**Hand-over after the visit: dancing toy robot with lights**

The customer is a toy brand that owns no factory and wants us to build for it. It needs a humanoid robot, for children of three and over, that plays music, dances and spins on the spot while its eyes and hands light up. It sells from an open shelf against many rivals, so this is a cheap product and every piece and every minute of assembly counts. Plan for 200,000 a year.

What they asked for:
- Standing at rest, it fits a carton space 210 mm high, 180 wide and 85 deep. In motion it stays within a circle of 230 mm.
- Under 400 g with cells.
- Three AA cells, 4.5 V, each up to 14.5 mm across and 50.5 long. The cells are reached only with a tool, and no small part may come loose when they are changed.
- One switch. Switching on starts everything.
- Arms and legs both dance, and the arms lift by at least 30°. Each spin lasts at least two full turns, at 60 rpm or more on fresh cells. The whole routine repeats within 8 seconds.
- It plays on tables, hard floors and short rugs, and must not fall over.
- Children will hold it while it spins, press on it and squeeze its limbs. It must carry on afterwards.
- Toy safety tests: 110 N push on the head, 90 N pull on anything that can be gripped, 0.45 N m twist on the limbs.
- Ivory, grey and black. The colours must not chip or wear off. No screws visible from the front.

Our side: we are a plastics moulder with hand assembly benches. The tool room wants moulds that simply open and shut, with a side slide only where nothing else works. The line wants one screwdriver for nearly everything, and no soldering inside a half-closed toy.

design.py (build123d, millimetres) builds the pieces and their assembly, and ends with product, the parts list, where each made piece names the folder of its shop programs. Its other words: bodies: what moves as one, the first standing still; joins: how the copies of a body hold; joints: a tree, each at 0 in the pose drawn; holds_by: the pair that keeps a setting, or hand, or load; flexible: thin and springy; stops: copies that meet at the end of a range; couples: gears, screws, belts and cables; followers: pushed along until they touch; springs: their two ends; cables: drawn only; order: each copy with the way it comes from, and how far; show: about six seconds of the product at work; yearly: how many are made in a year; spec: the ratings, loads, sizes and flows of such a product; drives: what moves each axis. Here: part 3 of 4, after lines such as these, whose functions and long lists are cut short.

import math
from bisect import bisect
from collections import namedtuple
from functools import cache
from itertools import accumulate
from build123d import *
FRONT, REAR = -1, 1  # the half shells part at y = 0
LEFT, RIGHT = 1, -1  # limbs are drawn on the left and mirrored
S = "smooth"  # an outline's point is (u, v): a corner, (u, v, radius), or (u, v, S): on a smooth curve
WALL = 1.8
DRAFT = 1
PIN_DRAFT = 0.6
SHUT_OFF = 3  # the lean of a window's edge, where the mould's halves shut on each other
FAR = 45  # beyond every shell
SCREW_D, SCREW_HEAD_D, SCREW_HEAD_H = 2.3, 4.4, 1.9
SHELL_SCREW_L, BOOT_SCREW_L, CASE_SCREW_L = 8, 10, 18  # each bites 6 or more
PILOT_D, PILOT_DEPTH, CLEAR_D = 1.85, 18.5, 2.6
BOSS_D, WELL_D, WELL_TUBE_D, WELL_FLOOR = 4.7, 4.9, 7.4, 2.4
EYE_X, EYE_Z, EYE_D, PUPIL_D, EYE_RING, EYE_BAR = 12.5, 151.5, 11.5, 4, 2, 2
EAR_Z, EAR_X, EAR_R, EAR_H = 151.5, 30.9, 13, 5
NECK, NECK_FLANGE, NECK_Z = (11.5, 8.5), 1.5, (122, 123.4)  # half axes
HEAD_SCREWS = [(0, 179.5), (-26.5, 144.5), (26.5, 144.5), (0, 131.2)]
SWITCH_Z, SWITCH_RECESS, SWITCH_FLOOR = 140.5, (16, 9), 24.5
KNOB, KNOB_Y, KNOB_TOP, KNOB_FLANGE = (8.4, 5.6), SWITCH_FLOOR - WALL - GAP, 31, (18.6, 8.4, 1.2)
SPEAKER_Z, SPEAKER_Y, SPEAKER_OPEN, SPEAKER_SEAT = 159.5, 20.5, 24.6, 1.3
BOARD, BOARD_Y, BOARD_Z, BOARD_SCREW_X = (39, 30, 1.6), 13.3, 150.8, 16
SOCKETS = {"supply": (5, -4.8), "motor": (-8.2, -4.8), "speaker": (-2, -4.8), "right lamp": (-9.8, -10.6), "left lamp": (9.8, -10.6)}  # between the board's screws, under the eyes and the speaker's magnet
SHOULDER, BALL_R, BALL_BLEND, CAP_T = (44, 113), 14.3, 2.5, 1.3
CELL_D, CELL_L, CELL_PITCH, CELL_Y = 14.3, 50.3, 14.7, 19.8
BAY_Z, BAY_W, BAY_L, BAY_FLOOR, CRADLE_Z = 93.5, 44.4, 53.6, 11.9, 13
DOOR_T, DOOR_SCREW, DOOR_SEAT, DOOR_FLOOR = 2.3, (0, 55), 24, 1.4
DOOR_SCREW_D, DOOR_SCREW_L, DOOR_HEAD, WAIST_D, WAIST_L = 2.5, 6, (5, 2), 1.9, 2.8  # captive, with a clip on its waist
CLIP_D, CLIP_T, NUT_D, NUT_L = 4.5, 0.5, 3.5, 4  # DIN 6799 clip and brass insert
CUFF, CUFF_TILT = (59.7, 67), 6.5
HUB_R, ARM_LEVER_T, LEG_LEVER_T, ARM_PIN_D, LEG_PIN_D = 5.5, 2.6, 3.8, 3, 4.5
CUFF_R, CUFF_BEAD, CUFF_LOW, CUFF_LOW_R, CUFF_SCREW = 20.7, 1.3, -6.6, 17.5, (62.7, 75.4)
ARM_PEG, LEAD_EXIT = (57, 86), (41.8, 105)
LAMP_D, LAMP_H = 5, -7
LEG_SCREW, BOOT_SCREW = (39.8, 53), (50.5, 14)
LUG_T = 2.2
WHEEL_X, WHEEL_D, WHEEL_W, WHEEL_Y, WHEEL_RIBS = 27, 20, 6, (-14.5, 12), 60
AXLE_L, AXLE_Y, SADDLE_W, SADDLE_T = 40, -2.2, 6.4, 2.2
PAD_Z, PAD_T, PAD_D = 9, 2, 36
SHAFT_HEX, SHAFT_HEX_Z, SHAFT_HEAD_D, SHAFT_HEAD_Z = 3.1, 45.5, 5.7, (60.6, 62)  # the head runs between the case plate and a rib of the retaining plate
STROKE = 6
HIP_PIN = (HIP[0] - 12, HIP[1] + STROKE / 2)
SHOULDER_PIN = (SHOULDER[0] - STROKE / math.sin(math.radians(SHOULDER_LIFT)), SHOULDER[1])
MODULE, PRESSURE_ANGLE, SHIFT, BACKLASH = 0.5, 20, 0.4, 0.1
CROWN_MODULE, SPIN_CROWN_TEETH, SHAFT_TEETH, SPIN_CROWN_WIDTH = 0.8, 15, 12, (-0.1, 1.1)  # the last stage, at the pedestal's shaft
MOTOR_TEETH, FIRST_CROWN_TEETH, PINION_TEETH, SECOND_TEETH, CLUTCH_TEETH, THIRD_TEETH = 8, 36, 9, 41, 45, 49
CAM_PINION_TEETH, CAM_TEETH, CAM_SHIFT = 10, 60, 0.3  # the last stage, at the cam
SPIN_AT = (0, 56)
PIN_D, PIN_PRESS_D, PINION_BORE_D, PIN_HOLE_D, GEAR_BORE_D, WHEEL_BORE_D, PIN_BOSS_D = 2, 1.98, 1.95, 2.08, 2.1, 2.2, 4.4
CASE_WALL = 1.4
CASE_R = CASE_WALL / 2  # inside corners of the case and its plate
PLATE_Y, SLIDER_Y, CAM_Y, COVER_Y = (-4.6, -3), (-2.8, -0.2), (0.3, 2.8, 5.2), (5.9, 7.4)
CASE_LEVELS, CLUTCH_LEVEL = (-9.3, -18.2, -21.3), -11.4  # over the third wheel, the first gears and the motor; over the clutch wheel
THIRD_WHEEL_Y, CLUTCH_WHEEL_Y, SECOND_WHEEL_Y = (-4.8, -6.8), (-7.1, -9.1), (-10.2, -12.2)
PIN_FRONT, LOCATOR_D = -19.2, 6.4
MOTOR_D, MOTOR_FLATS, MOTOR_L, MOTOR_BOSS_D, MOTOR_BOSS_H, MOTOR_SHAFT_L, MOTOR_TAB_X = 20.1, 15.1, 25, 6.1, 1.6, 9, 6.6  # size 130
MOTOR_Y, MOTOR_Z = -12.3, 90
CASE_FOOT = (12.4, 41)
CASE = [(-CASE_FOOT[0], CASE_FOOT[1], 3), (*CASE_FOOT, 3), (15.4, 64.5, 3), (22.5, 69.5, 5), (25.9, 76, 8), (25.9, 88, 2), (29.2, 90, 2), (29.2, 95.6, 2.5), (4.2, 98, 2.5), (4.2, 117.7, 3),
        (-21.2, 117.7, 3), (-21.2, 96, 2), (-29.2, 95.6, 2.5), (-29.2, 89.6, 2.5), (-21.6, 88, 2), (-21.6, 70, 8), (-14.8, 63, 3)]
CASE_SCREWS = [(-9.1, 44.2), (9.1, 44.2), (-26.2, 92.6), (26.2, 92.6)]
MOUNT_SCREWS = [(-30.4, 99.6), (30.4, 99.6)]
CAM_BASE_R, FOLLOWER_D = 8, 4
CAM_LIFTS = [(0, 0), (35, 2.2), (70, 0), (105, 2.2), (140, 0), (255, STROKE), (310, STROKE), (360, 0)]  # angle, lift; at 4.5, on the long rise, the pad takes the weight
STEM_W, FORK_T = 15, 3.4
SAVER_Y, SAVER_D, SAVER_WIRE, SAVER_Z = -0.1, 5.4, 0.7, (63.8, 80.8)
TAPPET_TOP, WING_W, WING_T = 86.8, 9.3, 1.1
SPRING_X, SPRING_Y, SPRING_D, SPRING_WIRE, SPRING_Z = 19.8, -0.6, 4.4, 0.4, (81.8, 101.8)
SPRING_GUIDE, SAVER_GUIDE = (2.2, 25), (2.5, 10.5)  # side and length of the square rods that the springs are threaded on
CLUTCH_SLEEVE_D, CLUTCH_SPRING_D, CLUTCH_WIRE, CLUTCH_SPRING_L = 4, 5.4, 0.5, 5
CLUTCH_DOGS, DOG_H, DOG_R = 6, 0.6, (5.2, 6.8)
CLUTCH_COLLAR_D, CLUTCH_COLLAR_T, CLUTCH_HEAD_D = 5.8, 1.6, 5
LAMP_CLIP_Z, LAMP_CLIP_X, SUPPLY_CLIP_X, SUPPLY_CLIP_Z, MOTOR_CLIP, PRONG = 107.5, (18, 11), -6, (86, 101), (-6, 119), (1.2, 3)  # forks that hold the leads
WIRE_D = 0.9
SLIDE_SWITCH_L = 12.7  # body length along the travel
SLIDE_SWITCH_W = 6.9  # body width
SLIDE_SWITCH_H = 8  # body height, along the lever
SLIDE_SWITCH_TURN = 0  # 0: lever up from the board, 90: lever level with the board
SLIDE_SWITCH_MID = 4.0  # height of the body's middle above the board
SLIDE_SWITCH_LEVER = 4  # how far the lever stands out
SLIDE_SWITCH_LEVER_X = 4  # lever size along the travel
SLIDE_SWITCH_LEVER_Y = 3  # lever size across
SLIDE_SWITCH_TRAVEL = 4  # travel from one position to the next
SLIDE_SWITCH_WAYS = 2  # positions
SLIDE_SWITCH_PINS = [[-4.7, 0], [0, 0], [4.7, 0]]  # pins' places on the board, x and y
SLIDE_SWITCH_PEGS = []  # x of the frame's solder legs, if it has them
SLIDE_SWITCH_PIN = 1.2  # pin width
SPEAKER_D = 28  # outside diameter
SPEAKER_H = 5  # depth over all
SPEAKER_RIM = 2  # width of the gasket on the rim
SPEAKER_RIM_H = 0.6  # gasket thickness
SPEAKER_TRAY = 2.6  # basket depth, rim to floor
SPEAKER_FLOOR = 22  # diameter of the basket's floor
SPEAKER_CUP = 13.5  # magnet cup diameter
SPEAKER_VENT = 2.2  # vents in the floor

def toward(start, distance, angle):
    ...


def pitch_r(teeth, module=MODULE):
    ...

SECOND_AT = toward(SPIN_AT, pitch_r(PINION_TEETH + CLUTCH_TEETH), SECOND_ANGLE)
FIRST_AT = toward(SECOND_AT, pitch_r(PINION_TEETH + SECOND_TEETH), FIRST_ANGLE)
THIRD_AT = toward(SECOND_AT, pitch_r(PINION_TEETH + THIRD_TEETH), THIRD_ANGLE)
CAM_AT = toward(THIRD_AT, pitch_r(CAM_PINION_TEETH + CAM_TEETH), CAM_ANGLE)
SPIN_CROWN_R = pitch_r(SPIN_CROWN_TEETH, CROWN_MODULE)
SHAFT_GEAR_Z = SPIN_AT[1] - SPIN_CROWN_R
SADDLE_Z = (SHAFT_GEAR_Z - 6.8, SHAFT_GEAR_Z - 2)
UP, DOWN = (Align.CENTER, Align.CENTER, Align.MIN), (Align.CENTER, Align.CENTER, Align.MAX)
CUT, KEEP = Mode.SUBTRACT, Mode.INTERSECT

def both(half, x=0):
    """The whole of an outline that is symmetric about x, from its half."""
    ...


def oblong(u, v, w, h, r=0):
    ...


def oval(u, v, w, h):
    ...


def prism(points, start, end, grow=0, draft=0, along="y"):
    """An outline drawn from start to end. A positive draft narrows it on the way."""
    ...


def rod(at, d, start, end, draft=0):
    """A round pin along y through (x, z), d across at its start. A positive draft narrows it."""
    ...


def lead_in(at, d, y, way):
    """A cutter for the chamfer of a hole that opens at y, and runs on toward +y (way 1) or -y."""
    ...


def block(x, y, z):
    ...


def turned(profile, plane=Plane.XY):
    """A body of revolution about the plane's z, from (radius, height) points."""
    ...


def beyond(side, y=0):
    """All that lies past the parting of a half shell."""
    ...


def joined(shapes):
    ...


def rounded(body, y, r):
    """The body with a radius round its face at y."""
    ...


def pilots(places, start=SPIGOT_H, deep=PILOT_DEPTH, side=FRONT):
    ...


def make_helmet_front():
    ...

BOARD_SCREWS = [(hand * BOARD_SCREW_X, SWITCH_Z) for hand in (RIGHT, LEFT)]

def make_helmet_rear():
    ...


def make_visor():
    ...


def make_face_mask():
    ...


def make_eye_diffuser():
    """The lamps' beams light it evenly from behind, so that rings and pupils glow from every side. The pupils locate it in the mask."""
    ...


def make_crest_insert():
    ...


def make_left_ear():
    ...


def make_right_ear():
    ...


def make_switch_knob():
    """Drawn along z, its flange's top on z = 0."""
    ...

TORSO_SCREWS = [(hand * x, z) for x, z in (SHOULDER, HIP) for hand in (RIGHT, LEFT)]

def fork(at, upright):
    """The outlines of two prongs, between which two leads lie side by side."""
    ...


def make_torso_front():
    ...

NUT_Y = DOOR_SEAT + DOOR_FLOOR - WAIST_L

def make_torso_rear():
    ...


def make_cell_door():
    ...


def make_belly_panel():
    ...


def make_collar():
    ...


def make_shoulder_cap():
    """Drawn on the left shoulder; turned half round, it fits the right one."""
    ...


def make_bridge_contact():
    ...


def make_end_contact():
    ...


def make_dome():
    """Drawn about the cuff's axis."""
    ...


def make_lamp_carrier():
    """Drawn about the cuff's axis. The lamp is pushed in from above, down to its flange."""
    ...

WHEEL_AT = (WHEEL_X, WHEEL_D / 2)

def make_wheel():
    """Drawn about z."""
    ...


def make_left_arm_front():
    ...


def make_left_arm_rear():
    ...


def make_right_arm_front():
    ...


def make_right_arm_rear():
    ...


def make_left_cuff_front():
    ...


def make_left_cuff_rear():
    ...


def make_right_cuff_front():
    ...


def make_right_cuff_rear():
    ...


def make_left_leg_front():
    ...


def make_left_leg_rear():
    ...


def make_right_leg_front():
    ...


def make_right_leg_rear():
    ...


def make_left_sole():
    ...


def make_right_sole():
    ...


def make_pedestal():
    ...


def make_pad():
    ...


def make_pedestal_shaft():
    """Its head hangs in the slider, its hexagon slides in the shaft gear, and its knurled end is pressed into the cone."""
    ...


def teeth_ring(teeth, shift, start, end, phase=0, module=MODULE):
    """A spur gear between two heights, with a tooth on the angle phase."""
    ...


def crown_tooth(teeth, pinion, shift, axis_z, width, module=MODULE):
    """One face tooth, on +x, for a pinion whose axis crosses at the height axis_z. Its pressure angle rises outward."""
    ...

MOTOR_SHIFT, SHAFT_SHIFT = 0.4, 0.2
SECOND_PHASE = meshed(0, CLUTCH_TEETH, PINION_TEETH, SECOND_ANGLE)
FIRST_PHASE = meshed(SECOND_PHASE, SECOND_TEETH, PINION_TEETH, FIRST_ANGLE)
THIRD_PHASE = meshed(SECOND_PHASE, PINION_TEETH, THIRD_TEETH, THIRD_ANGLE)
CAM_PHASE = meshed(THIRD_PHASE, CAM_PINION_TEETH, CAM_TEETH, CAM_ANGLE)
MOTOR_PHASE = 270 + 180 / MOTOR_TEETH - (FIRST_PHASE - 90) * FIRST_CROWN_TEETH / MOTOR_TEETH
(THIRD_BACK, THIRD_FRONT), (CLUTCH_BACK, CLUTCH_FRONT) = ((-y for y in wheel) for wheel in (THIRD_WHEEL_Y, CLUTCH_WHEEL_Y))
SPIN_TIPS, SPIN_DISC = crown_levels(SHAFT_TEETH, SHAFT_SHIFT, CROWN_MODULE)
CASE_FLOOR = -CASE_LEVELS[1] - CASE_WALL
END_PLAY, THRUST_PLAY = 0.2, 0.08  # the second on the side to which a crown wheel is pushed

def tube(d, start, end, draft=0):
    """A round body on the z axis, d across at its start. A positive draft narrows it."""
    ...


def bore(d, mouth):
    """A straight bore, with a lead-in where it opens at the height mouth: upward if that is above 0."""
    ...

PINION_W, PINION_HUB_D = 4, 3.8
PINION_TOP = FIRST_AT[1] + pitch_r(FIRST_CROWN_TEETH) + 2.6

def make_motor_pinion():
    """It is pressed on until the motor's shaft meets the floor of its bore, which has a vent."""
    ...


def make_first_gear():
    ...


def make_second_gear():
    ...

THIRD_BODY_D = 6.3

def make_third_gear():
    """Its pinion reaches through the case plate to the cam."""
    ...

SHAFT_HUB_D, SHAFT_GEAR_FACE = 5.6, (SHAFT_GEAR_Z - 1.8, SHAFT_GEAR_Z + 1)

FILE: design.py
def make_shaft_gear():
    """Drawn on the spin axis."""
    with BuildPart() as gear:
        add([teeth_ring(SHAFT_TEETH, SHAFT_SHIFT, *SHAFT_GEAR_FACE, 180 / SHAFT_TEETH, CROWN_MODULE), tube(SHAFT_HUB_D + 0.06, SHAFT_GEAR_Z, SADDLE_Z[0] - 0.2, PIN_DRAFT)])
        with BuildSketch(Plane.XY.offset(SADDLE_Z[0] - 1)):
            RegularPolygon(SHAFT_HEX / 2 + 0.16, 6, major_radius=False)
        extrude(amount=12, taper=PIN_DRAFT, mode=CUT)
        add(tube(SHAFT_HEX + 1.6, SHAFT_GEAR_FACE[1] + 0.1, SHAFT_GEAR_FACE[1] - 0.8, 45), mode=CUT)  # lead-in
    return gear.part


def dogs(grow=0):
    """The clutch's ramps, at 45 degrees."""
    dog = prism([(-1.2, CLUTCH_BACK - 0.2), (1.2, CLUTCH_BACK - 0.2), (0.4, CLUTCH_BACK + DOG_H), (-0.4, CLUTCH_BACK + DOG_H)], DOG_R[0] - grow * 3, DOG_R[1] + grow * 3, grow, along="x")
    return [dog.rotate(Axis.Z, k * 360 / CLUTCH_DOGS) for k in range(CLUTCH_DOGS)]


SPIN_DISC_D = 2 * (SPIN_CROWN_R + SPIN_CROWN_WIDTH[1]) + 0.5
CLUTCH_SEAT_D = CLUTCH_SLEEVE_D + 0.2
CLUTCH_COLLAR_TOP = CLUTCH_FRONT + CLUTCH_SPRING_L + CLUTCH_COLLAR_T


def spin_gear(head_d, head_h):
    """The crown wheel carries the clutch: the wheel is pressed onto its ramps, and the sleeve's end is heat staked over the spring's collar."""
    with BuildPart() as gear:
        add([tube(SPIN_DISC_D, SPIN_DISC, CLUTCH_BACK), tube(CLUTCH_SEAT_D, CLUTCH_BACK, CLUTCH_FRONT + DOG_H), *dogs()])
        add([tube(CLUTCH_SLEEVE_D, CLUTCH_COLLAR_TOP, CLUTCH_BACK, -PIN_DRAFT), tube(head_d, CLUTCH_COLLAR_TOP, CLUTCH_COLLAR_TOP + head_h)])
        with PolarLocations(0, SPIN_CROWN_TEETH, start_angle=-90):
            add(crown_tooth(SPIN_CROWN_TEETH, SHAFT_TEETH, SHAFT_SHIFT, 0, SPIN_CROWN_WIDTH, CROWN_MODULE))
        add(bore(GEAR_BORE_D, CLUTCH_COLLAR_TOP + head_h), mode=CUT)
    return gear.part


def make_spin_gear():
    return spin_gear(CLUTCH_HEAD_D, CASE_FLOOR - THRUST_PLAY - CLUTCH_COLLAR_TOP)


def make_clutch_wheel():
    with BuildPart() as wheel:
        add(teeth_ring(CLUTCH_TEETH, -SHIFT, CLUTCH_BACK, CLUTCH_FRONT))
        add([*dogs(0.04), tube(CLUTCH_SEAT_D + 0.8, CLUTCH_BACK - 0.05, CLUTCH_BACK + 0.4, 45)], mode=CUT)
        Hole(CLUTCH_SEAT_D / 2 + 0.05)
    return wheel.part

def make_clutch_collar():
    with BuildPart() as collar:
        with Locations((0, 0, CLUTCH_COLLAR_TOP)):
            Cylinder(CLUTCH_COLLAR_D / 2, CLUTCH_COLLAR_T, align=DOWN)
            Hole(CLUTCH_SLEEVE_D / 2 + 0.07)
    return collar.part


def lift(angle):
    """The slider's travel when the cam has turned so far."""
    (a, low), (b, high) = next(step for step in zip(CAM_LIFTS, CAM_LIFTS[1:]) if angle % 360 <= step[1][0])
    return low + (high - low) * (1 - math.cos(math.pi * (angle % 360 - a) / (b - a))) / 2


def make_cam():
    disc, web, back = (-y for y in CAM_Y)
    track = [(*toward((0, 0), CAM_BASE_R + FOLLOWER_D / 2 + lift(a), -90 - a), S) for a in range(0, 360, 5)]
    with BuildPart() as cam:
        add([teeth_ring(CAM_TEETH, -CAM_SHIFT, back, web, CAM_PHASE), prism(track, web - 0.1, disc, -FOLLOWER_D / 2, along="z")])
        add(tube(2 * pitch_r(CAM_TEETH) - 4.6, back - 1, web - 1.2), mode=CUT)
        add(tube(5, END_PLAY - COVER_Y[0], web))
        add(bore(GEAR_BORE_D, 1).moved(Pos(Z=disc - 1)), mode=CUT)
    return cam.part


# ---------------------------------------------------------------- slider and gear case

FOLLOWER_AT = (0, CAM_AT[1] - CAM_BASE_R - FOLLOWER_D / 2)
SLOT_H = LEG_PIN_D + 0.3
FORK_Z = SHAFT_HEAD_Z[0] - 1.7
FINGER_Z = SHOULDER_PIN[1] + ARM_PIN_D / 2
BAR_Z = (FINGER_Z - 5, FINGER_Z + 2.6)
LOW_BAR_Z = (HIP_PIN[1] - SLOT_H / 2 - FORK_T, HIP_PIN[1] + SLOT_H / 2 + FORK_T)
PLUNGER_W, RAIL_Y, RAIL_TOP = 3.6, 2.7, 74.5


def spring_guide(x, y, top, size):
    """A square rod with a pointed end, which hangs down inside a spring."""
    side, length = size
    half = [(0, top + 0.5), (side / 2, top + 0.5), (side / 2, top - length + 1.5), (side / 2 - 0.5, top - length), (0, top - length)]
    return prism(both(half, x), y - side / 2, y + side / 2)


def make_tappet():
    """Its wings run between the slider and the case plate, and its foot stands on the saver spring."""
    high, middle = TAPPET_TOP - SAVER_Z[1], (TAPPET_TOP + SAVER_Z[1]) / 2
    with BuildPart() as tappet:
        add([prism(oblong(0, middle, SAVER_D, high), *SLIDER_Y), prism(oblong(0, middle, WING_W, high), SLIDER_Y[0], SLIDER_Y[0] + WING_T)])
        add([prism(oblong(0, SAVER_Z[1] + 0.7, SAVER_D, 1.4), SLIDER_Y[1], SAVER_Y + SAVER_D / 2), rod(FOLLOWER_AT, FOLLOWER_D, SLIDER_Y[1], CAM_Y[1] - 0.2)])
        add(spring_guide(0, SAVER_Y, SAVER_Z[1], SAVER_GUIDE))
        add(rod(FOLLOWER_AT, 1.7, SLIDER_Y[0] - 1, CAM_Y[1] - 1.4, PIN_DRAFT), mode=CUT)
    return tappet.part


def wing_pocket():
    low = SAVER_Z[1] - STROKE - 0.05
    return prism(oblong(0, (low + TAPPET_TOP) / 2, WING_W + 0.3, TAPPET_TOP - low), -4, SLIDER_Y[0] + WING_T + 0.1)


def make_slider():
    """Its two fingers press on the arms' pins; the legs' pins run in its slots. The return springs are threaded on it before it goes in."""
    tip, root, side = SHOULDER[0] - HUB_R - 1.2, SHOULDER_PIN[0] - ARM_PIN_D / 2 - 0.35, HIP_PIN[0] + SLOT_H / 2 + 2.6
    half = [(0, FORK_Z), (5, FORK_Z), (STEM_W / 2, LOW_BAR_Z[0]), (side, LOW_BAR_Z[0], 3), (side, LOW_BAR_Z[1], 3), (STEM_W / 2, LOW_BAR_Z[1]),
            (STEM_W / 2, BAR_Z[0], 4), (root, BAR_Z[0], 0.6), (root, FINGER_Z, ARM_PIN_D / 2), (tip, FINGER_Z, 0.3), (tip, BAR_Z[1], 0.6), (0, BAR_Z[1])]
    head, neck, window = SHAFT_HEAD_D / 2 + 0.2, SHAFT_HEX / math.sqrt(3) + 0.15, SAVER_D / 2 + 0.15
    with BuildPart() as slider:
        add(prism(both(half), *SLIDER_Y))
        add([prism(oblong(hand * SPRING_X, (SPRING_Z[1] + BAR_Z[0] + 1) / 2, PLUNGER_W, BAR_Z[0] + 1 - SPRING_Z[1]), SLIDER_Y[0], SPRING_Y + SPRING_D / 2 - 0.4, draft=PIN_DRAFT) for hand in (LEFT, RIGHT)])
        add([spring_guide(hand * SPRING_X, SPRING_Y, SPRING_Z[1], SPRING_GUIDE) for hand in (LEFT, RIGHT)])
        add(block((-4.5, 4.5), (SLIDER_Y[1] - 1, RAIL_Y), (FORK_Z, SAVER_Z[0])))
        add([block((hand * x, hand * (x + 1.5)), (SLIDER_Y[1], RAIL_Y), (FORK_Z, RAIL_TOP)) for hand in (LEFT, RIGHT) for x in (window + 0.15, STEM_W / 2 - 1.5)])  # stiffen the rails beside the window
        add([block((-window, window), (-4, 4), (SAVER_Z[0], TAPPET_TOP)), wing_pocket()], mode=CUT)
        add(prism(both([(0, FORK_Z - 1), (neck, FORK_Z - 1), (neck, SHAFT_HEAD_Z[0] - 0.1), (head, SHAFT_HEAD_Z[0] - 0.1), (head, SHAFT_HEAD_Z[1] + 0.04), (0, SHAFT_HEAD_Z[1] + 0.04)]), -4, 4, draft=-PIN_DRAFT / 2), mode=CUT)
        add([prism(oblong(hand * (HIP_PIN[0] - 0.2), HIP_PIN[1], SLOT_H + 0.9, SLOT_H, 1), -4, 4) for hand in (LEFT, RIGHT)], mode=CUT)
        add(prism(oval(0, CAM_AT[1] + STROKE / 2, PIN_BOSS_D + 0.3, PIN_BOSS_D + STROKE + 0.1), -4, 4), mode=CUT)  # its ends are the slider's stops
    return slider.part


GEAR_ROOM = [(-10.5, 61, 5), (-5.6, 50.4, 5), (5.6, 50.4, 5), (14.3, 62.4, 10), (14.3, 74.5, 2), (17.4, 77, 3), (17.4, 85, 4), (8, 89.9, 3), (-15.5, 89.9, 3), (-20.6, 82, 6), (-20.6, 70.6, 8)]
MOTOR_ROOM = oblong(FIRST_AT[0], MOTOR_Z + MOTOR_L / 2, MOTOR_D + 0.3 + 2 * CASE_WALL, MOTOR_L + 0.35 + 2 * CASE_WALL, 2.3)
PIN_SEATS = {SPIN_AT: PIN_FRONT, SECOND_AT: PIN_FRONT, FIRST_AT: PIN_FRONT, THIRD_AT: PIN_FRONT + 6}  # y of each seat's floor
PIN_MOUTHS = {SPIN_AT: -CASE_FLOOR, SECOND_AT: SECOND_WHEEL_Y[1] - 1 - END_PLAY, FIRST_AT: -CASE_FLOOR, THIRD_AT: THIRD_WHEEL_Y[1] - 1 - END_PLAY}


def case_rooms(inset):
    """The rooms of gears, motor and clutch wheel, smaller by inset, with rounded floors."""
    start, r = PLATE_Y[0] - 1.5 + inset, CASE_R + CASE_WALL - inset
    rooms = [rounded(prism(points, start, level + inset, -inset, PIN_DRAFT), level + inset, r) for points, level in zip((GEAR_ROOM, MOTOR_ROOM), CASE_LEVELS[1:])]
    clutch = rod(SPIN_AT, 2 * (pitch_r(CLUTCH_TEETH) + 0.9 + CASE_WALL - inset), start, CLUTCH_LEVEL + inset, PIN_DRAFT)
    return [*rooms, rounded(clutch, CLUTCH_LEVEL + inset, min(r, 1.2))]


def case_outside():
    """Each room is blended into what it stands on."""
    (gears, motor, clutch), slab = case_rooms(0), block((-FAR, FAR), (PLATE_Y[0] + 1, CASE_LEVELS[0]), (0, MOTOR_Z + 2 * MOTOR_L))
    with BuildPart() as form:
        add(gears)
        for room, r in ((motor, CASE_R + 0.1), (clutch, CASE_R + 0.1), (slab, CASE_R)):
            before = form.part
            add(room)
            fillet([edge for edge in new_edges(before, room, combined=form.part) if (edge @ 0.5).Y < CASE_LEVELS[0] + 1.5], r)
        add(prism(CASE, PLATE_Y[0] + 1, -FAR, draft=PIN_DRAFT), mode=KEEP)
    return form.part


def case_inside(inset):
    floor = CASE_LEVELS[0] + inset
    with BuildPart() as form:
        add([rounded(prism(CASE, PLATE_Y[0] + 1 + inset, floor, -inset, PIN_DRAFT), floor, CASE_R), *case_rooms(inset)])
    return form.part


def case_notches():
    """The motor's two bearings lie in these, and its tabs stand out at the top."""
    x, r, top = FIRST_AT[0], MOTOR_BOSS_D / 2 + 0.08, MOTOR_Z + MOTOR_L
    seat = [(x - r - 0.1, -2), (x - r, MOTOR_Y - r, r - 0.1), (x + r, MOTOR_Y - r, r - 0.1), (x + r + 0.1, -2)]
    tabs = prism(oblong(x, top + 1.6, 2 * MOTOR_TAB_X + 2, 5), MOTOR_Y - 1.4, -2, draft=-SHUT_OFF)
    return [prism(seat, MOTOR_Z - 2.5, MOTOR_Z + 1, along="z"), prism(seat, top - 0.5, top + 4, along="z"), tabs]


def make_gear_case():
    with BuildPart() as room:
        add(case_inside(CASE_WALL))
        add([rod(at, BOSS_D, 0, -FAR, -PIN_DRAFT) for at in CASE_SCREWS], mode=CUT)
        add([rod(at, PIN_BOSS_D, PIN_MOUTHS[at], -FAR, -PIN_DRAFT) for at in (SECOND_AT, THIRD_AT)], mode=CUT)
    with BuildPart() as case:
        add(case_outside())
        add([rod(at, BOSS_D, CASE_LEVELS[0] + 0.5, CASE_LEVELS[0] - 2.8, 8) for at in CASE_SCREWS])
        add([rod(at, PIN_BOSS_D + 0.6, CASE_LEVELS[1] + 0.5, PIN_FRONT - 1, PIN_DRAFT) for at in (SECOND_AT, FIRST_AT)])
        add([rod(SPIN_AT, LOCATOR_D - 0.1, CASE_LEVELS[1] + 0.5, PIN_FRONT - 0.6, PIN_DRAFT), rod(SPIN_AT, LOCATOR_D - 0.2, PIN_FRONT - 0.6, PIN_FRONT - 1.1, 45)])  # stands in the torso's socket
        add(room.part, mode=CUT)
        for notch in case_notches():
            add(notch, mode=CUT)
        add(beyond(FRONT, PLATE_Y[0]), mode=CUT)
        add(pilots(CASE_SCREWS, PLATE_Y[0], 6.6), mode=CUT)
        add([rod(at, PIN_PRESS_D, 0, floor) for at, floor in PIN_SEATS.items()], mode=CUT)
        add([lead_in(at, PIN_PRESS_D - 0.2, y, -1) for at, y in PIN_MOUTHS.items()], mode=CUT)
        add(rod(THIRD_AT, PIN_D, PIN_SEATS[THIRD_AT] - 1.2, -FAR, -DRAFT), mode=CUT)  # cored out behind the pin
    return case.part


def saddles(start, end):
    """Two ribs that hold half of the shaft gear's hub."""
    ribs = [prism(oblong(0, z, SHAFT_HUB_D + 3.6, 1.3), start, end, draft=PIN_DRAFT) for z in (SADDLE_Z[0] + 0.65, SADDLE_Z[1] - 0.65)]
    return joined(ribs).cut(tube(SHAFT_HUB_D + 0.2, SADDLE_Z[0] - 1, SADDLE_Z[1] + 1)).solids()


def make_case_plate():
    front, back = PLATE_Y
    channel = [(-3.7, 2), (-2.4, 2), (-2.4, 0), (2.4, 0), (2.4, 2), (3.7, 2), (3.7, -1.4), (-3.7, -1.4)]
    top, guide = BAR_Z[0] - STROKE - 0.6, SPRING_GUIDE[0] + 0.4
    mouths = {FIRST_AT: SECOND_WHEEL_Y[0] + 0.4 + 2 * END_PLAY - THRUST_PLAY, SECOND_AT: front, SPIN_AT: END_PLAY - SPIN_DISC}
    with BuildPart() as plate:
        add(prism(CASE, front, back))
        add([prism(oblong(0, 97, 2 * SPRING_X + 7.4, 2 * (top - 97)), front, back), *(prism(prong, front, back) for prong in fork(MOTOR_CLIP, True))])
        add([prism(oblong(hand * SPRING_X, 90, 7.4, 2 * (90 - SPRING_Z[0] + 1.4)), front, back) for hand in (LEFT, RIGHT)])
        add([prism([(hand * SPRING_X + x, top if z > 1 else SPRING_Z[0] + z) for x, z in channel], back, SPRING_Y + SPRING_D / 2 + 0.1, draft=PIN_DRAFT) for hand in (LEFT, RIGHT)])
        roots = plate.edges().filter_by(Axis.Z).filter_by_position(Axis.Y, back - 0.01, back + 0.01)
        fillet([edge for edge in roots if -4 < abs((edge @ 0.5).X) - SPRING_X < 3 and SPRING_Z[0] < (edge @ 0.5).Z < top and edge.length > 20], CASE_R)  # along the springs' channels
        add([prism(oblong(hand * SPRING_X, SPRING_Z[0] - 1, guide, 4), SPRING_Y - guide / 2, 4, draft=-DRAFT) for hand in (LEFT, RIGHT)], mode=CUT)  # the springs' guides pass here
        add([prism(oblong(hand * (STEM_W / 2 + 0.85), LOW_BAR_Z[1] + 3.4, 1.4, 5.8), back, SLIDER_Y[1]) for hand in (LEFT, RIGHT)])  # guide the slider's stem
        add(rod(SPIN_AT, SPIN_DISC_D + 0.6, front - 1, 0.3 - SPIN_TIPS), mode=CUT)
        add([rod(CAM_AT, PIN_BOSS_D, back, CAM_Y[0] - END_PLAY), *(rod(at, PIN_BOSS_D, back - 0.5, mouths[at], PIN_DRAFT) for at in (FIRST_AT, SPIN_AT)), *saddles(back, 0)])
        add([rod(THIRD_AT, THIRD_BODY_D + 0.9, -9, 0), rod(CAM_AT, PIN_PRESS_D, -9, 9), lead_in(CAM_AT, PIN_PRESS_D - 0.2, CAM_Y[0] - END_PLAY, -1)], mode=CUT)
        add(block((-5.4, 5.4), (-9, 0), (SADDLE_Z[1] + 0.05, SHAFT_GEAR_FACE[1] + 0.5)), mode=CUT)  # the shaft gear reaches through to the crown
        add([*(rod(at, PIN_HOLE_D, -FAR, 0) for at in mouths), *(lead_in(at, PIN_HOLE_D, y, 1) for at, y in mouths.items()), *(rod(at, CLEAR_D, -9, 0) for at in CASE_SCREWS)], mode=CUT)
    return plate.part


RETAINER = [(0, CASE_FOOT[1]), (*CASE_FOOT, 3), (CASE_FOOT[0], 47.4, 2), (8, 51, 3), (8, 68, 3), (23.4, 79, 3), (23.4, 88, 2), (29.2, 90, 2), (34.4, 97, 3), (34.4, 103.6, 3.6), (24.4, 103.6, 1),
            (20, 111.6, 2), (0, 111.6)]


def make_retaining_plate():
    """Its two ears carry the gearbox on the posts of the torso's rear half."""
    inner, outer = COVER_Y
    keeper, rib_top = SHAFT_GEAR_FACE[1] + 0.85, 77.3
    with BuildPart() as plate:
        add(prism(both(RETAINER), inner, outer))
        add([rod(at, BOSS_D + 0.3, inner, PLATE_Y[1], PIN_DRAFT) for at in CASE_SCREWS])
        add([*saddles(inner, 0), *(rod(at, PIN_BOSS_D, inner, outer + 1.2, DRAFT) for at in (CAM_AT, THIRD_AT)), *(rod(at, BOSS_D + 2.7, outer, outer + 1.2, DRAFT) for at in MOUNT_SCREWS)])
        add(prism(oblong(0, keeper, 7, 1.3), inner, SHAFT_HEX / 2 + 0.5, draft=PIN_DRAFT))  # keeps the shaft gear down
        add([prism(oblong(0, z, w, 1.3), inner, y + 0.25, draft=PIN_DRAFT) for z, w, y in ((BAR_Z[0] + 0.9, 30, SLIDER_Y[1]), (RAIL_TOP - STROKE - 0.8, STEM_W, RAIL_Y))])  # keep the slider on the plate
        add(prism(oblong(0, (keeper + rib_top) / 2, 1.3, rib_top - keeper), inner, RAIL_Y + 0.25, draft=PIN_DRAFT))  # keeps the saver spring in its window, and guides the shaft's head
        add([prism(oblong(hand * SPRING_X, sum(SPRING_Z) / 2, 1.3, 20), inner, SPRING_Y + SPRING_D / 2 + 0.2, draft=PIN_DRAFT) for hand in (LEFT, RIGHT)])
        add([*(rod(at, CLEAR_D - 0.1, outer + 1, PLATE_Y[1] - 1, -PIN_DRAFT) for at in CASE_SCREWS), rod(CAM_AT, PIN_HOLE_D, 0, outer + 0.15), rod(THIRD_AT, PIN_HOLE_D, 0, FAR)], mode=CUT)
        add([lead_in(at, PIN_HOLE_D - 0.2, inner, 1) for at in (CAM_AT, THIRD_AT)], mode=CUT)
        for at in MOUNT_SCREWS:
            add([rod(at, CLEAR_D, 0, FAR), rod(at, BOSS_D + 0.2, outer, FAR), lead_in(at, BOSS_D + 0.2, outer + 1.2, -1)], mode=CUT)
    return plate.part


def coil(outer, wire, length):
    with BuildPart() as spring:
        Cylinder(outer / 2, length, align=UP)
        Hole(outer / 2 - wire)
    return spring.part


def make_return_spring():
    return coil(SPRING_D, SPRING_WIRE, SPRING_Z[1] - SPRING_Z[0])


def make_saver_spring():
    return coil(SAVER_D, SAVER_WIRE, SAVER_Z[1] - SAVER_Z[0])


def make_clutch_spring():
    return coil(CLUTCH_SPRING_D, CLUTCH_WIRE, CLUTCH_SPRING_L)


# ---------------------------------------------------------------- board and bought parts

SWITCH_ON_BOARD, SWITCH_HOLE = (0, SWITCH_Z - BOARD_Z), 1.6
EYE_LED_PITCH, EYE_LED_HOLE = 2.54, 0.9  # 5 mm lamps, which shine at the diffuser
# Each job has a plug series of its own, so that no lead mates where it would do harm; only the two lamps' plugs are alike, pin for pin.
Series = namedtuple("Series", "pitch hole length width height mated")
XH, PH = Series(2.5, 1, 7.4, 5.75, 7, 9.8), Series(2, 0.8, 5.9, 4.5, 6, 8)  # JST, 2 poles
ZH, PICOBLADE = Series(1.5, 0.7, 4.5, 3.5, 4.5, 5.6), Series(1.25, 0.5, 4.25, 3.2, 4.2, 5.7)  # JST and Molex, 2 poles
SERIES = {"supply": XH, "motor": PH, "speaker": PICOBLADE, "right lamp": ZH, "left lamp": ZH}
SOCKET_WALL, SOCKET_FLOOR = 0.5, 1.5


def make_sound_board():
    with BuildPart() as board:
        with BuildSketch():
            RectangleRounded(*BOARD[:2], 2)
            with Locations(*((x, z - BOARD_Z) for x, z in BOARD_SCREWS)):
                Circle(CLEAR_D / 2, mode=CUT)
            with Locations(*((x, SWITCH_ON_BOARD[1]) for x, _ in SLIDE_SWITCH_PINS)):
                Circle(SWITCH_HOLE / 2, mode=CUT)
            for name, series in SERIES.items():
                with Locations(SOCKETS[name]), GridLocations(series.pitch, 0, 2, 1):
                    Circle(series.hole / 2, mode=CUT)
            with Locations((-EYE_X, EYE_Z - BOARD_Z), (EYE_X, EYE_Z - BOARD_Z)), GridLocations(EYE_LED_PITCH, 0, 2, 1):
                Circle(EYE_LED_HOLE / 2, mode=CUT)
        extrude(amount=BOARD[2])
    return board.part


def make_socket(series):
    long, wide, pin = series.length - 2 * SOCKET_WALL, series.width - 2 * SOCKET_WALL, 0.6 * series.hole
    with BuildPart() as socket:
        Box(series.length, series.width, series.height, align=UP)
        with Locations((0, 0, SOCKET_FLOOR)):
            Box(long, wide, series.height, align=UP, mode=CUT)
            with Locations((0, wide / 2, 0)):
                Box(0.8 * series.pitch, 2, series.height, align=UP, mode=CUT)  # keyway
        with GridLocations(series.pitch, 0, 2, 1):
            Box(pin, pin, 3.2, align=DOWN)
    return socket.part


def make_plug(series):
    long, wide, high = series.length - 2 * SOCKET_WALL + 0.04, series.width - 2 * SOCKET_WALL, series.mated - SOCKET_FLOOR
    with BuildPart() as plug:
        with Locations((0, 0, SOCKET_FLOOR)):
            Box(long, wide, high, align=UP)
            with Locations((0, wide / 2, 0)):
                Box(0.7 * series.pitch, 1.8 * SOCKET_WALL, high, align=UP)  # key
        with Locations((0, 0, series.mated)):
            Box(series.length - 0.1, series.width - 0.1, series.mated - series.height - 0.4, align=DOWN)
    return plug.part


def make_slide_switch_body():
    run = SLIDE_SWITCH_TRAVEL * (SLIDE_SWITCH_WAYS - 1)
    with BuildPart() as body:
        with Locations(Location((0, 0, SLIDE_SWITCH_MID), (SLIDE_SWITCH_TURN, 0, 0))):
            Box(SLIDE_SWITCH_L - 0.4, SLIDE_SWITCH_W - 0.4, SLIDE_SWITCH_H)  # base
            with Locations((0, 0, 0.4)):
                Box(SLIDE_SWITCH_L, SLIDE_SWITCH_W, SLIDE_SWITCH_H - 0.8)  # steel frame folded round it
            with Locations((0, 0, SLIDE_SWITCH_H / 2)):
                Box(SLIDE_SWITCH_LEVER_X + run + 0.2, SLIDE_SWITCH_LEVER_Y + 0.2, 2, mode=Mode.SUBTRACT)
        with Locations(*[(x, y, -1.2) for x, y in SLIDE_SWITCH_PINS]):
            Box(SLIDE_SWITCH_PIN, 0.4, 4)
        for x in SLIDE_SWITCH_PEGS:
            with Locations((x, 0, -1)):
                Box(0.3, 1.1, 4)
    return body.part


def make_slide_switch_lever():
    with BuildPart() as lever:  # drawn at the -x end of its travel
        with Locations(Location((-SLIDE_SWITCH_TRAVEL * (SLIDE_SWITCH_WAYS - 1) / 2, 0, SLIDE_SWITCH_MID), (SLIDE_SWITCH_TURN, 0, 0))):
            with Locations((0, 0, SLIDE_SWITCH_H / 2 - 0.95)):
                Box(SLIDE_SWITCH_LEVER_X, SLIDE_SWITCH_LEVER_Y, SLIDE_SWITCH_LEVER + 0.95, align=(Align.CENTER, Align.CENTER, Align.MIN))
    return lever.part


def make_speaker_basket():
    a, b, g = SPEAKER_D / 2 - SPEAKER_RIM - 0.8, SPEAKER_FLOOR / 2, -SPEAKER_RIM_H
    with BuildPart() as basket:
        with BuildSketch(Plane.XZ):  # 0.5 mm sheet, pressed to a tray with a flat rim
            with BuildLine():
                Polyline((0, -SPEAKER_TRAY), (b, -SPEAKER_TRAY), (a, g), (SPEAKER_D / 2, g), (SPEAKER_D / 2, g - 0.5), (a + 0.5, g - 0.5), (b + 0.4, -SPEAKER_TRAY - 0.5), (0, -SPEAKER_TRAY - 0.5), close=True)
            make_face()
        revolve(axis=Axis.Z)
        with PolarLocations((SPEAKER_CUP + SPEAKER_FLOOR) / 4, 6):
            Cylinder(SPEAKER_VENT / 2, 100, mode=Mode.SUBTRACT)
        with Locations((0, 0, -SPEAKER_H)):
            Cylinder(SPEAKER_CUP / 2, SPEAKER_H - SPEAKER_TRAY, align=(Align.CENTER, Align.CENTER, Align.MIN))  # the magnet in its cup
        fillet(basket.edges().group_by(Axis.Z)[0], 0.5)
    return basket.part


def make_speaker_cone():
    a, g, c = SPEAKER_D / 2 - SPEAKER_RIM, -SPEAKER_RIM_H, SPEAKER_CUP * 0.36
    roll, low = 0.07 * SPEAKER_D, -SPEAKER_TRAY + 0.6
    with BuildPart() as cone:
        with BuildSketch(Plane.XZ):  # rim, roll, cone and dome: one curve drawn twice, 0.25 mm apart
            with BuildLine():
                for up in (0, 0.25):
                    Line((a - 0.02, g + up), (a - 0.8, g + up))
                    ThreePointArc((a - 0.8, g + up), (a - 0.8 - roll / 2, g + up + 0.1 * roll), (a - 0.8 - roll, g + up))
                    Line((a - 0.8 - roll, g + up), (c, low + up))
                    ThreePointArc((c, low + up), (c / 2, low + up + 0.19 * c), (0, low + up + 0.25 * c))
                Line((a - 0.02, g), (a - 0.02, g + 0.25))
                Line((0, low + 0.25 * c), (0, low + 0.25 * c + 0.25))
            make_face()
        revolve(axis=Axis.Z)
    return cone.part


def make_speaker_gasket():
    with BuildPart() as gasket:
        Cylinder(SPEAKER_D / 2, SPEAKER_RIM_H, align=(Align.CENTER, Align.CENTER, Align.MAX))
        Cylinder(SPEAKER_D / 2 - SPEAKER_RIM, SPEAKER_RIM_H, align=(Align.CENTER, Align.CENTER, Align.MAX), mode=Mode.SUBTRACT)
    return gasket.part


def make_speaker_terminals():
    wide = (SPEAKER_FLOOR - SPEAKER_CUP) / 2 - 0.6
    with BuildPart() as terminals:
        with Locations((0, -(SPEAKER_FLOOR + SPEAKER_CUP) / 4, -SPEAKER_TRAY - 0.5)):
            Box(SPEAKER_CUP * 0.38, wide, 0.6, align=(Align.CENTER, Align.CENTER, Align.MAX))
        with Locations((-SPEAKER_CUP * 0.1, -(SPEAKER_FLOOR + SPEAKER_CUP) / 4, -SPEAKER_TRAY - 1.1), (SPEAKER_CUP * 0.1, -(SPEAKER_FLOOR + SPEAKER_CUP) / 4, -SPEAKER_TRAY - 1.1)):
            Cylinder(min(wide, SPEAKER_CUP * 0.2) * 0.4, 0.2, align=(Align.CENTER, Align.CENTER, Align.MAX))  # solder
    return terminals.part


def make_motor():
    with BuildPart() as motor:
        for less, top, length in ((0, 0, MOTOR_L - 5), (1, 5 - MOTOR_L, 5)):  # can, end cap
            with BuildSketch(Plane.XY.offset(top)):
                Circle((MOTOR_D - less) / 2)
                Rectangle(MOTOR_D + 1, MOTOR_FLATS - less, mode=KEEP)
            extrude(amount=-length)
        fillet(motor.faces().sort_by(Axis.Z)[-1].edges(), 0.9)
        Cylinder(MOTOR_BOSS_D / 2, MOTOR_BOSS_H, align=UP)
        Cylinder(PIN_D / 2 + 0.02, 2 * MOTOR_BOSS_H + 2, mode=CUT)
        with Locations((0, 0, -MOTOR_L)):
            Cylinder(MOTOR_BOSS_D / 2, 1.5, align=DOWN)
            with GridLocations(2 * MOTOR_TAB_X, 0, 2, 1):
                Box(0.4, 2, 3, align=DOWN)
    return motor.part


def make_motor_shaft():
    with BuildPart() as shaft:
        with Locations((0, 0, MOTOR_SHAFT_L)):
            Cylinder(PIN_D / 2, MOTOR_SHAFT_L + MOTOR_BOSS_H + 0.9, align=DOWN)
        chamfer(shaft.edges().group_by(Axis.Z)[-1], 0.2)
    return shaft.part


def make_capacitor():
    """A ceramic disc, with its legs spread to the motor's tabs."""
    with BuildPart() as capacitor:
        with Locations((0, 3.6, -0.1)):
            Cylinder(2.2, 2)
        fillet(capacitor.edges().filter_by(GeomType.CIRCLE), 0.7)
        with Locations((0, 3, 0)):
            Box(2 * MOTOR_TAB_X - 0.4, 0.5, 0.5)
        with GridLocations(2 * MOTOR_TAB_X - 0.9, 0, 2, 1):
            Box(0.5, 3.2, 0.5, align=(Align.CENTER, Align.MIN, Align.CENTER))
    return capacitor.part


def make_lamp():
    with BuildPart() as lamp:
        Cylinder(LAMP_D / 2, 8.6, align=UP)
        fillet(lamp.edges().sort_by(Axis.Z)[-1], LAMP_D / 2 - 0.1)
        Cylinder(2.9, 1, align=UP)
        with GridLocations(2.5, 0, 2, 1):
            Box(0.5, 0.5, 4, align=DOWN)
    return lamp.part


def make_cell():
    with BuildPart() as cell:
        Cylinder(CELL_D / 2, CELL_L - 1.2, align=UP)
        chamfer(cell.edges().filter_by(GeomType.CIRCLE), 0.45)
        Cylinder(2.55, CELL_L, align=UP)
    return cell.part


def make_pin(length):
    with BuildPart() as pin:
        Cylinder(PIN_D / 2, length, align=UP)
        chamfer(pin.edges().filter_by(GeomType.CIRCLE), 0.3)
    return pin.part


def make_screw(length):
    r, head = SCREW_D / 2, SCREW_HEAD_D / 2
    with BuildPart() as screw:
        add(turned([(0, -length), (0.25, -length), (r, 0.8 * SCREW_D - length), (r, 0), (head, 0), (head, SCREW_HEAD_H, 0.8), (0, SCREW_HEAD_H)]))
        with Locations((0, 0, SCREW_HEAD_H)):
            Box(2.3, 0.55, 2, mode=CUT)
            Box(0.55, 2.3, 2, mode=CUT)
    return screw.part


def make_door_screw():
    """Its shank is waisted between head and thread."""
    r, (head, high) = DOOR_SCREW_D / 2, DOOR_HEAD
    with BuildPart() as screw:
        add(turned([(0, -DOOR_SCREW_L), (r - 0.3, -DOOR_SCREW_L), (r, 0.3 - DOOR_SCREW_L), (r, -WAIST_L), (WAIST_D / 2, -WAIST_L), (WAIST_D / 2, 0), (head / 2, 0), (head / 2, high, 1), (0, high)]))
        with Locations((0, 0, high)):
            Box(2.6, 0.6, 2.4, mode=CUT)
            Box(0.6, 2.6, 2.4, mode=CUT)
    return screw.part


def make_door_clip():
    with BuildPart() as clip:
        with BuildSketch():
            Circle(CLIP_D / 2)
            Circle(WAIST_D / 2, mode=CUT)
            Rectangle(CLIP_D, 0.85 * WAIST_D, align=(Align.MIN, Align.CENTER), mode=CUT)
        extrude(amount=CLIP_T)
    return clip.part


def make_door_nut():
    with BuildPart() as nut:
        Cylinder(NUT_D / 2, NUT_L, align=DOWN)
        Hole(DOOR_SCREW_D / 2)
    return nut.part


# ---------------------------------------------------------------- assembly

def facing(at, y, side=FRONT, turn=0):
    """A piece drawn about z, stood at (x, z) and y with its z toward that side."""
    return Pos(at[0], y, at[1]) * Rot(X=-side * 90) * Rot(Z=turn)


def on_cuff(hand):
    return Pos(hand * CUFF[0], 0, CUFF[1]) * Rot(Y=-hand * CUFF_TILT)


def at_hand(at, hand):
    return hand * at[0], at[1]


HANDS = (LEFT, RIGHT)
PINS = {"Cam pin": 12, "Gear pin": 16, "Third pin": 22}
ON_BOARD = facing((0, BOARD_Z), BOARD_Y)
ON_SOCKET = {name: ON_BOARD * Pos(x, y, BOARD[2]) for name, (x, y) in SOCKETS.items()}
ON_SPEAKER = facing((0, SPEAKER_Z), SPEAKER_Y, REAR)
ON_MOTOR = Pos(FIRST_AT[0], MOTOR_Y, MOTOR_Z) * Rot(Y=180)
ON_CONTACTS = [Pos(0, BAY_FLOOR, BAY_Z) * Rot(Y=turn) * Pos(Z=CELL_L / 2) * Rot(-90, 0, 180) for turn in (0, 180)]
SWITCH_OFF = -SLIDE_SWITCH_TRAVEL / 2

if __name__ == "__main__":
    shell_screw, boot_screw, case_screw = (make_screw(length) for length in (SHELL_SCREW_L, BOOT_SCREW_L, CASE_SCREW_L))
    cam_pin, gear_pin, third_pin, axle = (make_pin(length) for length in (*PINS.values(), AXLE_L))
    cap, dome, carrier, lamp, wheel, cell = make_shoulder_cap(), make_dome(), make_lamp_carrier(), make_lamp(), make_wheel(), make_cell()
    bridge, end, spring = make_bridge_contact(), make_end_contact(), make_return_spring()
    lamp_socket, lamp_plug = make_socket(ZH), make_plug(ZH)
    assembly = Compound(children=[
        make_torso_front(),  # Torso front-1
        make_torso_rear(),  # Torso rear-1
        make_belly_panel(),  # Belly panel-1
        make_collar(),  # Collar-1
        *[Rot(Z=turn) * cap for turn in (0, 180)],  # Shoulder cap
        make_cell_door(),  # Cell door-1
        *[place * bridge for place in ON_CONTACTS],  # Bridge contact
        *[place * end for place in ON_CONTACTS],  # End contact
        *[Pos(k * CELL_PITCH, CELL_Y, BAY_Z) * Rot(Y=180 * (k == 0)) * Pos(Z=-CELL_L / 2) * cell for k in (1, 0, -1)],  # Cell
        make_helmet_front(),  # Helmet front-1
        make_helmet_rear(),  # Helmet rear-1
        make_visor(),  # Visor-1
        make_face_mask(),  # Face mask-1
        make_eye_diffuser(),  # Eye diffuser-1
        make_crest_insert(),  # Crest insert-1
        Pos(X=EAR_X) * make_left_ear(),  # Left ear-1
        Pos(X=-EAR_X) * make_right_ear(),  # Right ear-1

        facing((SWITCH_OFF, SWITCH_Z), KNOB_Y, REAR) * make_switch_knob(),  # Switch knob-1
        facing((0, SWITCH_Z), BOARD_Y, REAR) * make_slide_switch_body(),  # Switch-1
        facing((0, SWITCH_Z), BOARD_Y, REAR) * make_slide_switch_lever(),  # Switch lever-1
        ON_SPEAKER * make_speaker_basket(),  # Speaker basket-1
        ON_SPEAKER * make_speaker_cone(),  # Speaker cone-1
        ON_SPEAKER * make_speaker_gasket(),  # Speaker gasket-1
        ON_SPEAKER * make_speaker_terminals(),  # Speaker terminals-1
        ON_BOARD * make_sound_board(),  # Sound board-1
        ON_SOCKET["supply"] * make_socket(XH),  # Supply socket-1
        ON_SOCKET["supply"] * make_plug(XH),  # Supply plug-1
        ON_SOCKET["motor"] * make_socket(PH),  # Socket-1
        ON_SOCKET["motor"] * make_plug(PH),  # Plug-1
        ON_SOCKET["speaker"] * make_socket(PICOBLADE),  # Speaker socket-1
        ON_SOCKET["speaker"] * make_plug(PICOBLADE),  # Speaker plug-1
        *[ON_SOCKET[name] * lamp_socket for name in ("left lamp", "right lamp")],  # Lamp socket
        *[ON_SOCKET[name] * lamp_plug for name in ("left lamp", "right lamp")],  # Lamp plug
        make_gear_case(),  # Gear case-1
        make_case_plate(),  # Case plate-1
        make_retaining_plate(),  # Retaining plate-1
        ON_MOTOR * make_motor(),  # Motor-1
        ON_MOTOR * make_motor_shaft(),  # Motor shaft-1
        ON_MOTOR * Pos(Z=-MOTOR_L - 2.4) * make_capacitor(),  # Motor capacitor-1
        Pos(FIRST_AT[0], MOTOR_Y, PINION_TOP - PINION_W) * Rot(Z=MOTOR_PHASE) * make_motor_pinion(),  # Motor pinion-1
        facing(FIRST_AT, 0, turn=FIRST_PHASE) * make_first_gear(),  # First gear-1
        facing(SECOND_AT, 0, turn=SECOND_PHASE) * make_second_gear(),  # Second gear-1
        facing(SPIN_AT, 0) * make_spin_gear(),  # Spin gear-1
        make_shaft_gear(),  # Shaft gear-1
        facing(SPIN_AT, 0) * make_clutch_wheel(),  # Clutch wheel-1
        facing(SPIN_AT, CLUTCH_WHEEL_Y[1]) * make_clutch_spring(),  # Clutch spring-1
        facing(SPIN_AT, 0) * make_clutch_collar(),  # Clutch collar-1
        facing(THIRD_AT, 0, turn=THIRD_PHASE) * make_third_gear(),  # Third gear-1
        facing(CAM_AT, 0) * make_cam(),  # Cam-1
        *[facing(at, PIN_SEATS[at], REAR) * gear_pin for at in (FIRST_AT, SECOND_AT, SPIN_AT)],  # Gear pin
        facing(THIRD_AT, PIN_SEATS[THIRD_AT], REAR) * third_pin,  # Third pin-1
        facing(CAM_AT, PLATE_Y[0], REAR) * cam_pin,  # Cam pin-1
        make_slider(),  # Slider-1
        make_tappet(),  # Tappet-1
        Pos(0, SAVER_Y, SAVER_Z[0]) * make_saver_spring(),  # Saver spring-1
        *[Pos(hand * SPRING_X, SPRING_Y, SPRING_Z[0]) * spring for hand in HANDS],  # Return spring
        make_pedestal_shaft(),  # Pedestal shaft-1
        make_pedestal(),  # Pedestal-1
        Pos(Z=PAD_Z) * make_pad(),  # Pad-1
        make_left_arm_front(),  # Left arm front-1
        make_left_arm_rear(),  # Left arm rear-1
        make_right_arm_front(),  # Right arm front-1
        make_right_arm_rear(),  # Right arm rear-1
        make_left_cuff_front(),  # Left cuff front-1
        make_left_cuff_rear(),  # Left cuff rear-1
        make_right_cuff_front(),  # Right cuff front-1
        make_right_cuff_rear(),  # Right cuff rear-1
        *[on_cuff(hand) * dome for hand in HANDS],  # Dome
        *[on_cuff(hand) * carrier for hand in HANDS],  # Lamp carrier
        *[on_cuff(hand) * Pos(Z=LAMP_H + 1) * Rot(X=180) * lamp for hand in HANDS],  # Lamp
        make_left_leg_front(),  # Left leg front-1
        make_left_leg_rear(),  # Left leg rear-1
        make_right_leg_front(),  # Right leg front-1
        make_right_leg_rear(),  # Right leg rear-1
        make_left_sole(),  # Left sole-1
        make_right_sole(),  # Right sole-1
        *[facing(at_hand(WHEEL_AT, hand), y, side) * wheel for hand in HANDS for side, y in zip((FRONT, REAR), WHEEL_Y)],  # Wheel
        *[facing(at_hand(WHEEL_AT, hand), AXLE_Y + AXLE_L / 2) * axle for hand in HANDS],  # Axle
        *[facing(at, WELL_FLOOR, REAR) * shell_screw for at in HEAD_SCREWS],  # Helmet screw
        *[facing(at, WELL_FLOOR, REAR) * shell_screw for at in TORSO_SCREWS],  # Torso screw
        *[facing(at_hand(CUFF_SCREW, hand), WELL_FLOOR, REAR) * shell_screw for hand in HANDS],  # Cuff screw
        *[facing(at_hand(LEG_SCREW, hand), WELL_FLOOR, REAR) * shell_screw for hand in HANDS],  # Leg screw
        *[facing(at_hand(BOOT_SCREW, hand), LUG_T / 2 + WALL, REAR) * boot_screw for hand in HANDS],  # Boot screw
        *[facing(at, COVER_Y[0]) * shell_screw for at in MOUNT_SCREWS],  # Mounting screw
        *[facing(at, COVER_Y[1], REAR) * case_screw for at in CASE_SCREWS],  # Case screw
        *[facing(at, BOARD_Y - BOARD[2]) * shell_screw for at in BOARD_SCREWS],  # Board screw
        facing(DOOR_SCREW, DOOR_SEAT + DOOR_FLOOR, REAR) * make_door_screw(),  # Door screw-1
        facing(DOOR_SCREW, DOOR_SEAT - CLIP_T - 0.05, REAR) * make_door_clip(),  # Door clip-1
        facing(DOOR_SCREW, NUT_Y, REAR) * make_door_nut(),  # Door nut-1
    ])


IVORY, GREY, BLACK, NATURAL = "#ece8d8 plastic", "#9ca1b1 plastic", "#16191a plastic", "white plastic"
ACETAL = "acetal (POM)"
MOTOR, SWITCH = "small brushed DC motor 130, 6 V, 12500 rpm, knurled shaft", "slide switch SPDT, 1 A, 12.7 x 6.9, 4 mm travel, lever 4"
SPEAKER = "small loudspeaker 28 x 5, 8 ohm, 0.5 W"
MOTOR_RPM, MOTOR_TORQUE, MOTOR_STALL = 6700, 0.00065, 0.0023  # on the 4.1 V that reach it, under its usual 0.0004 N m; N m. On 6 V it stalls at 0.0036 N m and 1 A
CAM_RATIO = FIRST_CROWN_TEETH / MOTOR_TEETH * SECOND_TEETH / PINION_TEETH * THIRD_TEETH / PINION_TEETH * CAM_TEETH / CAM_PINION_TEETH  # 670: a cycle in 6 s. The pedestal is geared 82 to 1: 82 rpm
CASE_PINS = ["Gear pin-1", "Gear pin-2", "Gear pin-3", "Third pin-1"]
PLUGS = {"Supply plug-1": "Supply socket-1", "Plug-1": "Socket-1", "Speaker plug-1": "Speaker socket-1", "Lamp plug-1": "Lamp socket-1", "Lamp plug-2": "Lamp socket-2"}  # the second is the motor's
# With the robot on its pedestal the slider asks 14 N, and the cam 90 N mm at most. The saver spring gives way from 17.5 N to 30.
# At 0.85 a stage, and with the cam at its peak, the motor has 87 N mm left for the pedestal, and 62 on cells of 1.2 V. Passing the weight from wheels to pad asks 25, and 31 on a mat.
# The clutch slips at 41 N mm on the pedestal, with 27 MPa in the crown's teeth. The cam is driven ahead of it, runs on, and lifts the pad again.
SLIDER_FORCE = 17.5  # N, before the saver gives way
SIDES = {"Left": LEFT, "Right": RIGHT}
FORWARD, BACKWARD, UPWARD, DOWNWARD = [0, -1, 0], [0, 1, 0], [0, 0, 1], [0, 0, -1]


def made(material, finish, *names, **more):
    return {name: {"folder": name.lower().replace(" ", "_"), "material": material, "finish": finish, **more} for name in names}


def xyz(at, y=0):
    return [at[0], y, at[1]]


def hinge(name, on, at, axis=FORWARD, **more):
    return {"name": name, "type": "hinge", "on": on, "moves": name, "at": at, "axis": axis, **more}


def geared(follows, drive, ratio, *between):
    return {"follows": follows, "drive": drive, "ratio": ratio, "between": list(between)}


def put(copies, way=None, travel=40, **more):
    return {"put": [copies] if isinstance(copies, str) else list(copies), **({"from": way, "travel": travel} if way else {}), **more}


def copies(name, *numbers):
    return [f"{name}-{n}" for n in numbers]


def arm_steps(side, n):
    """The lamp comes with its leads and plug, which are laid into the open half."""
    axis = on_cuff(SIDES[side]).z_axis.direction
    return {"group": f"{side} arm", "steps": [
        {"group": f"{side} lamp", "steps": [put(f"Lamp carrier-{n}"), put(f"Lamp-{n}", list(axis), 15), put(f"Dome-{n}", list(-axis), 15)]},
        put(f"{side} cuff rear-1"), put(f"{side} arm rear-1", FORWARD), put(f"@{side} lamp", FORWARD), put(f"{side} arm front-1", FORWARD),
        put(f"{side} cuff front-1", FORWARD), put(f"Cuff screw-{n}", BACKWARD, 30), put(f"Shoulder cap-{n}", UPWARD, 20)]}


def leg_steps(side, n):
    return {"group": f"{side} leg", "steps": [put(f"{side} leg front-1"), put(f"{side} leg rear-1", BACKWARD), put(f"Leg screw-{n}", BACKWARD, 30)]}


def sole_steps(side, n):
    return {"group": f"{side} sole", "steps": [
        {"group": f"{side} wheels", "steps": [put(f"Axle-{n}"), put(f"Wheel-{2 * n - 1}", FORWARD, 15), put(f"Wheel-{2 * n}", BACKWARD, 15)]},
        put(f"{side} sole-1"), put(f"@{side} wheels", UPWARD, 25)]}


def wire(colour, *points):
    """A lead through (body, place) points. A third entry is its direction there; elsewhere it runs on smoothly."""
    places = [Vector(p[1]) for p in points]
    ways = [Vector(p[2]) if p[2:] else (places[k + 1] - places[k]).normalized() + (places[k] - places[k - 1]).normalized() for k, p in enumerate(points)]
    return {"d": WIRE_D, "finish": f"{colour} plastic", "through": [[p[0], [round(v, 2) for v in at], [round(v, 2) for v in way.normalized()]] for p, at, way in zip(points, places, ways)]}


def from_plug(name, pole, neck=None):
    """The start of a lead: out of its plug, in a loop under the eyes that lets the plug be drawn, and down through that place in the neck's rear half."""
    x, y, z = SOCKETS[name][0] + pole * SERIES[name].pitch / 2, BOARD_Y - BOARD[2] - SERIES[name].mated, BOARD_Z + SOCKETS[name][1]
    bow = z - 134.6
    down = [("torso", (x, y - bow, z - 0.75 * bow), DOWNWARD), ("torso", (*neck, 127), DOWNWARD), ("torso", (*neck, NECK_Z[1]), DOWNWARD)] if neck else []
    return [("torso", (x, y, z), FORWARD), *down]


def speaker_lead(pole):
    start, pad = from_plug("speaker", pole), (ON_SPEAKER * Pos(pole * SPEAKER_CUP / 10, -(SPEAKER_FLOOR + SPEAKER_CUP) / 4, -SPEAKER_TRAY - 1.3)).position
    x, y, z = start[0][1]
    return wire("yellow", *start, ("torso", (x, y - 5, z + 5), UPWARD), ("torso", (x, y - 5, pad.Z - 5), UPWARD), ("torso", (x, y, pad.Z), BACKWARD), ("torso", pad, BACKWARD))


def motor_lead(pole):
    """Through the fork on the case plate, above the slider's highest place."""
    tab, x = Vector(FIRST_AT[0] + pole * MOTOR_TAB_X, MOTOR_Y, MOTOR_Z + MOTOR_L + 3), MOTOR_CLIP[0] + pole * WIRE_D / 2
    run = Vector(tab.X - x, tab.Y - PLATE_Y[0], 0).normalized()
    return wire(("red", "blue")[pole > 0], *from_plug("motor", pole, (x, 1.2)), *(("torso", (x, y, MOTOR_CLIP[1]), FORWARD) for y in PLATE_Y[::-1]), ("torso", tab, run - Vector(0, 0, 0.4)))


LEAD_Y = BAY_FLOOR - WALL - WIRE_D


def lamp_lead(side, pole):
    """In two forks behind the retaining plate, then in a loop of 12 mm slack beside the cell bay, behind the arm's lever, and down the hollow arm. The arm draws 5 mm."""
    hand, arm = SIDES[side], f"{side.lower()} shoulder"
    at, apart = lambda x, y, z: (hand * x, y, z), pole * WIRE_D / 2
    leg, z = on_cuff(hand) * Pos(pole * hand * 1.25, 0, LAMP_H + 5), LAMP_CLIP_Z + apart
    return wire(("red", "white")[pole > 0], *from_plug(f"{side.lower()} lamp", pole, (hand * (7 + apart), 2.8)), ("torso", at(5 + apart, LEAD_Y, 113), DOWNWARD),
                *(("torso", at(x, LEAD_Y, z), at(1, 0, 0)) for x in (LAMP_CLIP_X[1] - 1.6, LAMP_CLIP_X[0] + 5)),
                ("torso", at(27, 14, z + 1), BACKWARD), ("torso", at(30.3, 17.3, z + 1), at(1, 0, 0)), ("torso", at(33.6, 14, z + 1), FORWARD),
                (arm, at(37.4, 4.2, LEAD_EXIT[1] + 1.6 + apart), at(0.7, -1, -0.3)), (arm, at(LEAD_EXIT[0] + 1, 0.9, LEAD_EXIT[1] + 0.15 + apart), at(1, -0.1, -0.15)),
                (arm, at(47.2, apart + 0.6, 101), at(0.55, 0, -1)), (arm, at(51.6, apart, 91)), (arm, at(53, apart, 84)), (arm, at(56.6, apart, 75)), (arm, leg.position, -leg.z_axis.direction))
